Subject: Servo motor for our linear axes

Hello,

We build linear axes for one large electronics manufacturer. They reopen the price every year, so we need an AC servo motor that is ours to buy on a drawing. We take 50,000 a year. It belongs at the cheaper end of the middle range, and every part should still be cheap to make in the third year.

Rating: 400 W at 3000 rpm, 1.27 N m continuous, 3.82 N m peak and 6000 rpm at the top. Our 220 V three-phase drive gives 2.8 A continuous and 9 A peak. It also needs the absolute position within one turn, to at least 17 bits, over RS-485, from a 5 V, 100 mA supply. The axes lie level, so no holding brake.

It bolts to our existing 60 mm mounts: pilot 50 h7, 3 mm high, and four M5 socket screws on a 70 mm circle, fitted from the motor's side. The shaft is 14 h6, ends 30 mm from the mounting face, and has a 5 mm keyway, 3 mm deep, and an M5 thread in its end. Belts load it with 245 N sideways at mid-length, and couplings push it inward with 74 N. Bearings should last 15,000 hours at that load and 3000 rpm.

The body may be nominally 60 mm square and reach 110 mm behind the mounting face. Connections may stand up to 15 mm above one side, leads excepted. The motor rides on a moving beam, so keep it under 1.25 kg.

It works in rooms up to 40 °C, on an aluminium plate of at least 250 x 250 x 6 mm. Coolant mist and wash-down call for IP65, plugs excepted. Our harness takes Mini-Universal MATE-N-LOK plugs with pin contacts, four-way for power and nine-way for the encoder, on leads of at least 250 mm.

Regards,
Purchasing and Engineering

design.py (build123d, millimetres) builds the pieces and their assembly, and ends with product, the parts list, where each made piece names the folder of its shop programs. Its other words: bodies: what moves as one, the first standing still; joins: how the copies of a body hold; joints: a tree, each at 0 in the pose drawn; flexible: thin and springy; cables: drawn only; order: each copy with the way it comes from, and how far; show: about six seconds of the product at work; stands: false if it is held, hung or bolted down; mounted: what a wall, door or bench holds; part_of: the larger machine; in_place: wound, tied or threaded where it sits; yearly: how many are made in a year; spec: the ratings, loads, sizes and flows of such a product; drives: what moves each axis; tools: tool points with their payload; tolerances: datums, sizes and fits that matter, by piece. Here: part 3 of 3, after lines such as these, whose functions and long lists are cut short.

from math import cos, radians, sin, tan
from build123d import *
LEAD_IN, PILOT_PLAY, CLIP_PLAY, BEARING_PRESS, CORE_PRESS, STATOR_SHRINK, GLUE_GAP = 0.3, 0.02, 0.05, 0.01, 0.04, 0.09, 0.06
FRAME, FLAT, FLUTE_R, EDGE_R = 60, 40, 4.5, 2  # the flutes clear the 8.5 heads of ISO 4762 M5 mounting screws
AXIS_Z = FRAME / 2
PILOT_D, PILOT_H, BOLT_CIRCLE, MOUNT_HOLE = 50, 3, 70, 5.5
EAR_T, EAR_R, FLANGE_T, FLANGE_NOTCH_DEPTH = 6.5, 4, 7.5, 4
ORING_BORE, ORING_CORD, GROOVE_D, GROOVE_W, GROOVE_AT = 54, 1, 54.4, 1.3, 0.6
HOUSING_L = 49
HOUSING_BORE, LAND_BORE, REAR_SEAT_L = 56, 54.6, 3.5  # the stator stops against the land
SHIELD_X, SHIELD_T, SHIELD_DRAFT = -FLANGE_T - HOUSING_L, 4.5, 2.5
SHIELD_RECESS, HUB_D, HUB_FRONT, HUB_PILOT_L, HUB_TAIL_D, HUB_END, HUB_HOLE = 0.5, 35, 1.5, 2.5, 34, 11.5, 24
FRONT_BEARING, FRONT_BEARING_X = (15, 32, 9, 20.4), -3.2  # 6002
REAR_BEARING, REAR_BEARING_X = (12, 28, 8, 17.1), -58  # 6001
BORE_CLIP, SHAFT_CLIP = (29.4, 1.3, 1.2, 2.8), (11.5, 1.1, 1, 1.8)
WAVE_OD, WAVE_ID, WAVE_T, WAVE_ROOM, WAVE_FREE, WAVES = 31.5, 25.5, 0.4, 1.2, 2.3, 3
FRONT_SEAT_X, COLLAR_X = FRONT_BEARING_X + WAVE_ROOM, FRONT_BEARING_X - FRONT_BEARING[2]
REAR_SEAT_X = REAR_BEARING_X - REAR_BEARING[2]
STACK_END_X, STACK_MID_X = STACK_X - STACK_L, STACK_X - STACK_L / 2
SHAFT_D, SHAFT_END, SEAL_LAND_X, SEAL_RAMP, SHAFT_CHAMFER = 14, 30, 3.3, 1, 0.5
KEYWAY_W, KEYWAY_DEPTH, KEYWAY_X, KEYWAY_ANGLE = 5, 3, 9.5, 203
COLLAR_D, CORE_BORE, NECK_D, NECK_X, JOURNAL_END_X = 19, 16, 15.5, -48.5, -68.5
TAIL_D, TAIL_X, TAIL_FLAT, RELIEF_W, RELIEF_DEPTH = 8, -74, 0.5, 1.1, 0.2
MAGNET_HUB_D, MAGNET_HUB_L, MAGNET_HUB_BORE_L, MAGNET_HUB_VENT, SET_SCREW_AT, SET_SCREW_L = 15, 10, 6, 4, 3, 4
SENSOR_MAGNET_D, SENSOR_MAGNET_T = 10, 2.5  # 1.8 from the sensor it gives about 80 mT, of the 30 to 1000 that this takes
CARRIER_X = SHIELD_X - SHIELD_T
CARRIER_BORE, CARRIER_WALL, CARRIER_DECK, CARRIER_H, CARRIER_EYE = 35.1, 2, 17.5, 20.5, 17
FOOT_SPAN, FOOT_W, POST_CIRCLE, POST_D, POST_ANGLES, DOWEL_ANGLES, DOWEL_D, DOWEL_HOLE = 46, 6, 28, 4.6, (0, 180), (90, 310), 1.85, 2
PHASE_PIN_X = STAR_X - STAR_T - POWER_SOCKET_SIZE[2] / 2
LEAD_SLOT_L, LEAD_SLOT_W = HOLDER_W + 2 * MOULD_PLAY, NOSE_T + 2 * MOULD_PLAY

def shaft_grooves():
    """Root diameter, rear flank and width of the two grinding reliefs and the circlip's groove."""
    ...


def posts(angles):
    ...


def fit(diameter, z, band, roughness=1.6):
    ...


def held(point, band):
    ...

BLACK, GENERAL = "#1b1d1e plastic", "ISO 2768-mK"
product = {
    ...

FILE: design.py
    "tolerances": {
        # The bearing seats are drawn oversize, so that h5 on them is k5 on the bearings' bores within a micron
        "Shaft": {"general": GENERAL, "datums": [[-NECK_D / 2 + LEAD_IN, 0, REAR_BEARING_X], [-(REAR_BEARING[0] + BEARING_PRESS) / 2, 0, CARRIER_X]], "features": [
            fit(SHAFT_D, SHAFT_END / 2, "h6", 0.8), fit(FRONT_BEARING[0] + BEARING_PRESS, -EAR_T, "h5", 0.4),
            fit(REAR_BEARING[0] + BEARING_PRESS, CARRIER_X, "h5", 0.4), fit(TAIL_D - PILOT_PLAY, TAIL_X + SET_SCREW_AT, "h7"),
            {"at": [SHAFT_D / 2 - KEYWAY_DEPTH / 2, 0, KEYWAY_X], "size": [-0.03, 0], "ra": 1.6},  # the keyway's width, 5 N9
            held((-COLLAR_D / 2 + LEAD_IN, 0, COLLAR_X), 0.05), held((-(REAR_BEARING[0] + SHAFT_CLIP[0]) / 4, 0, shaft_grooves()[2][1]), 0.04)]},
        "Front flange": {"general": GENERAL, "datums": [[-(FRAME + HOUSING_BORE) / 4, 0, -FLANGE_T], [-(HOUSING_BORE - PILOT_PLAY) / 2, 0, -FLANGE_T - GROOVE_AT / 2]], "features": [
            fit(PILOT_D, PILOT_H / 2, "h7"), fit(FRONT_BEARING[1], -EAR_T, "H7", 0.8), fit(HOUSING_BORE - PILOT_PLAY, -FLANGE_T - GROOVE_AT / 2, "h8"),
            held((-WAVE_OD / 2 + 1, 0, FRONT_SEAT_X), 0.03)]},
        "Housing": {"general": GENERAL, "datums": [[-(FRAME + HOUSING_BORE) / 4, 0, 0], [-HOUSING_BORE / 2, 0, HOUSING_L / 2]], "features": [
            fit(HOUSING_BORE, HOUSING_L / 2, "H6"), fit(HOUSING_BORE, HOUSING_L - REAR_SEAT_L / 2, "H7"),
            held((-(FRAME + HOUSING_BORE) / 4, 0, HOUSING_L), 0.05), held((-(HOUSING_BORE + LAND_BORE) / 4, 0, -FLANGE_T - STACK_END_X), 0.05),
            held((0, FRAME / 2 - 1, -FLANGE_T - PHASE_PIN_X - LEAD_SLOT_W / 2), 0.05)]},
        "Rear shield": {"general": GENERAL, "datums": [[-(FRAME + HOUSING_BORE) / 4, 0, 0], [-(HOUSING_BORE - PILOT_PLAY) / 2, 0, -GROOVE_AT / 2]], "features": [
            fit(REAR_BEARING[1], SHIELD_T, "H7", 0.8), fit(HOUSING_BORE - PILOT_PLAY, -GROOVE_AT / 2, "h8"), {**fit(HUB_D, SHIELD_T + 1, "h7"), "position": 0.05},
            held((-HUB_HOLE / 2 - 1, 0, SHIELD_X - REAR_SEAT_X), 0.02),
            held((-(REAR_BEARING[1] + BORE_CLIP[0]) / 4, 0, SHIELD_X - REAR_BEARING_X - BORE_CLIP[2] - CLIP_PLAY), 0.02)]},
        # These fits keep the sensor within 0.2 of its magnet's axis (root sum square), where it takes 0.3; its calibration run then takes the rest out
        "Magnet hub": {"general": GENERAL, "features": [fit(TAIL_D, SET_SCREW_AT, "H7"), fit(SENSOR_MAGNET_D + GLUE_GAP, MAGNET_HUB_L - 1, "H8")]},
        "Encoder carrier": {"general": GENERAL, "features": [
            fit(CARRIER_BORE, HUB_PILOT_L / 2, [-0.09, 0.09]),
            *[{"at": [x - DOWEL_D / 2, y, CARRIER_H + 1], "size": [-0.06, 0.02], "position": 0.15} for x, y in posts(DOWEL_ANGLES)]]},
    },
    "stands": False,
    "mounted": ["Front flange-1"],
    "part_of": "robot or machine axis",
    "spec": {
        "grams": 1100,
        "volts": 220,  # from the fused drive's bridge, not straight from the mains
        "watts": 400, "rpm": 3000, "celsius": [-20, 100],
        "ip": 65,  # the body, not the plugs
        "ambient": 85,  # the air in the encoder cover at rated load, in a room of 40 C
        "mates": [["Front flange-1", "PCD 70"], ["Shaft-1", "M5"]],
        "loads": [{"on": "Shaft-1", "newtons": 245, "way": [0, 0, -1], "at": [SHAFT_END / 2, 0, AXIS_Z]},
                  {"on": "Shaft-1", "newtons": 74, "way": [-1, 0, 0], "at": [SHAFT_END, 0, AXIS_Z]}, {"joint": "shaft", "newton_metres": 3.82}],
    },
}
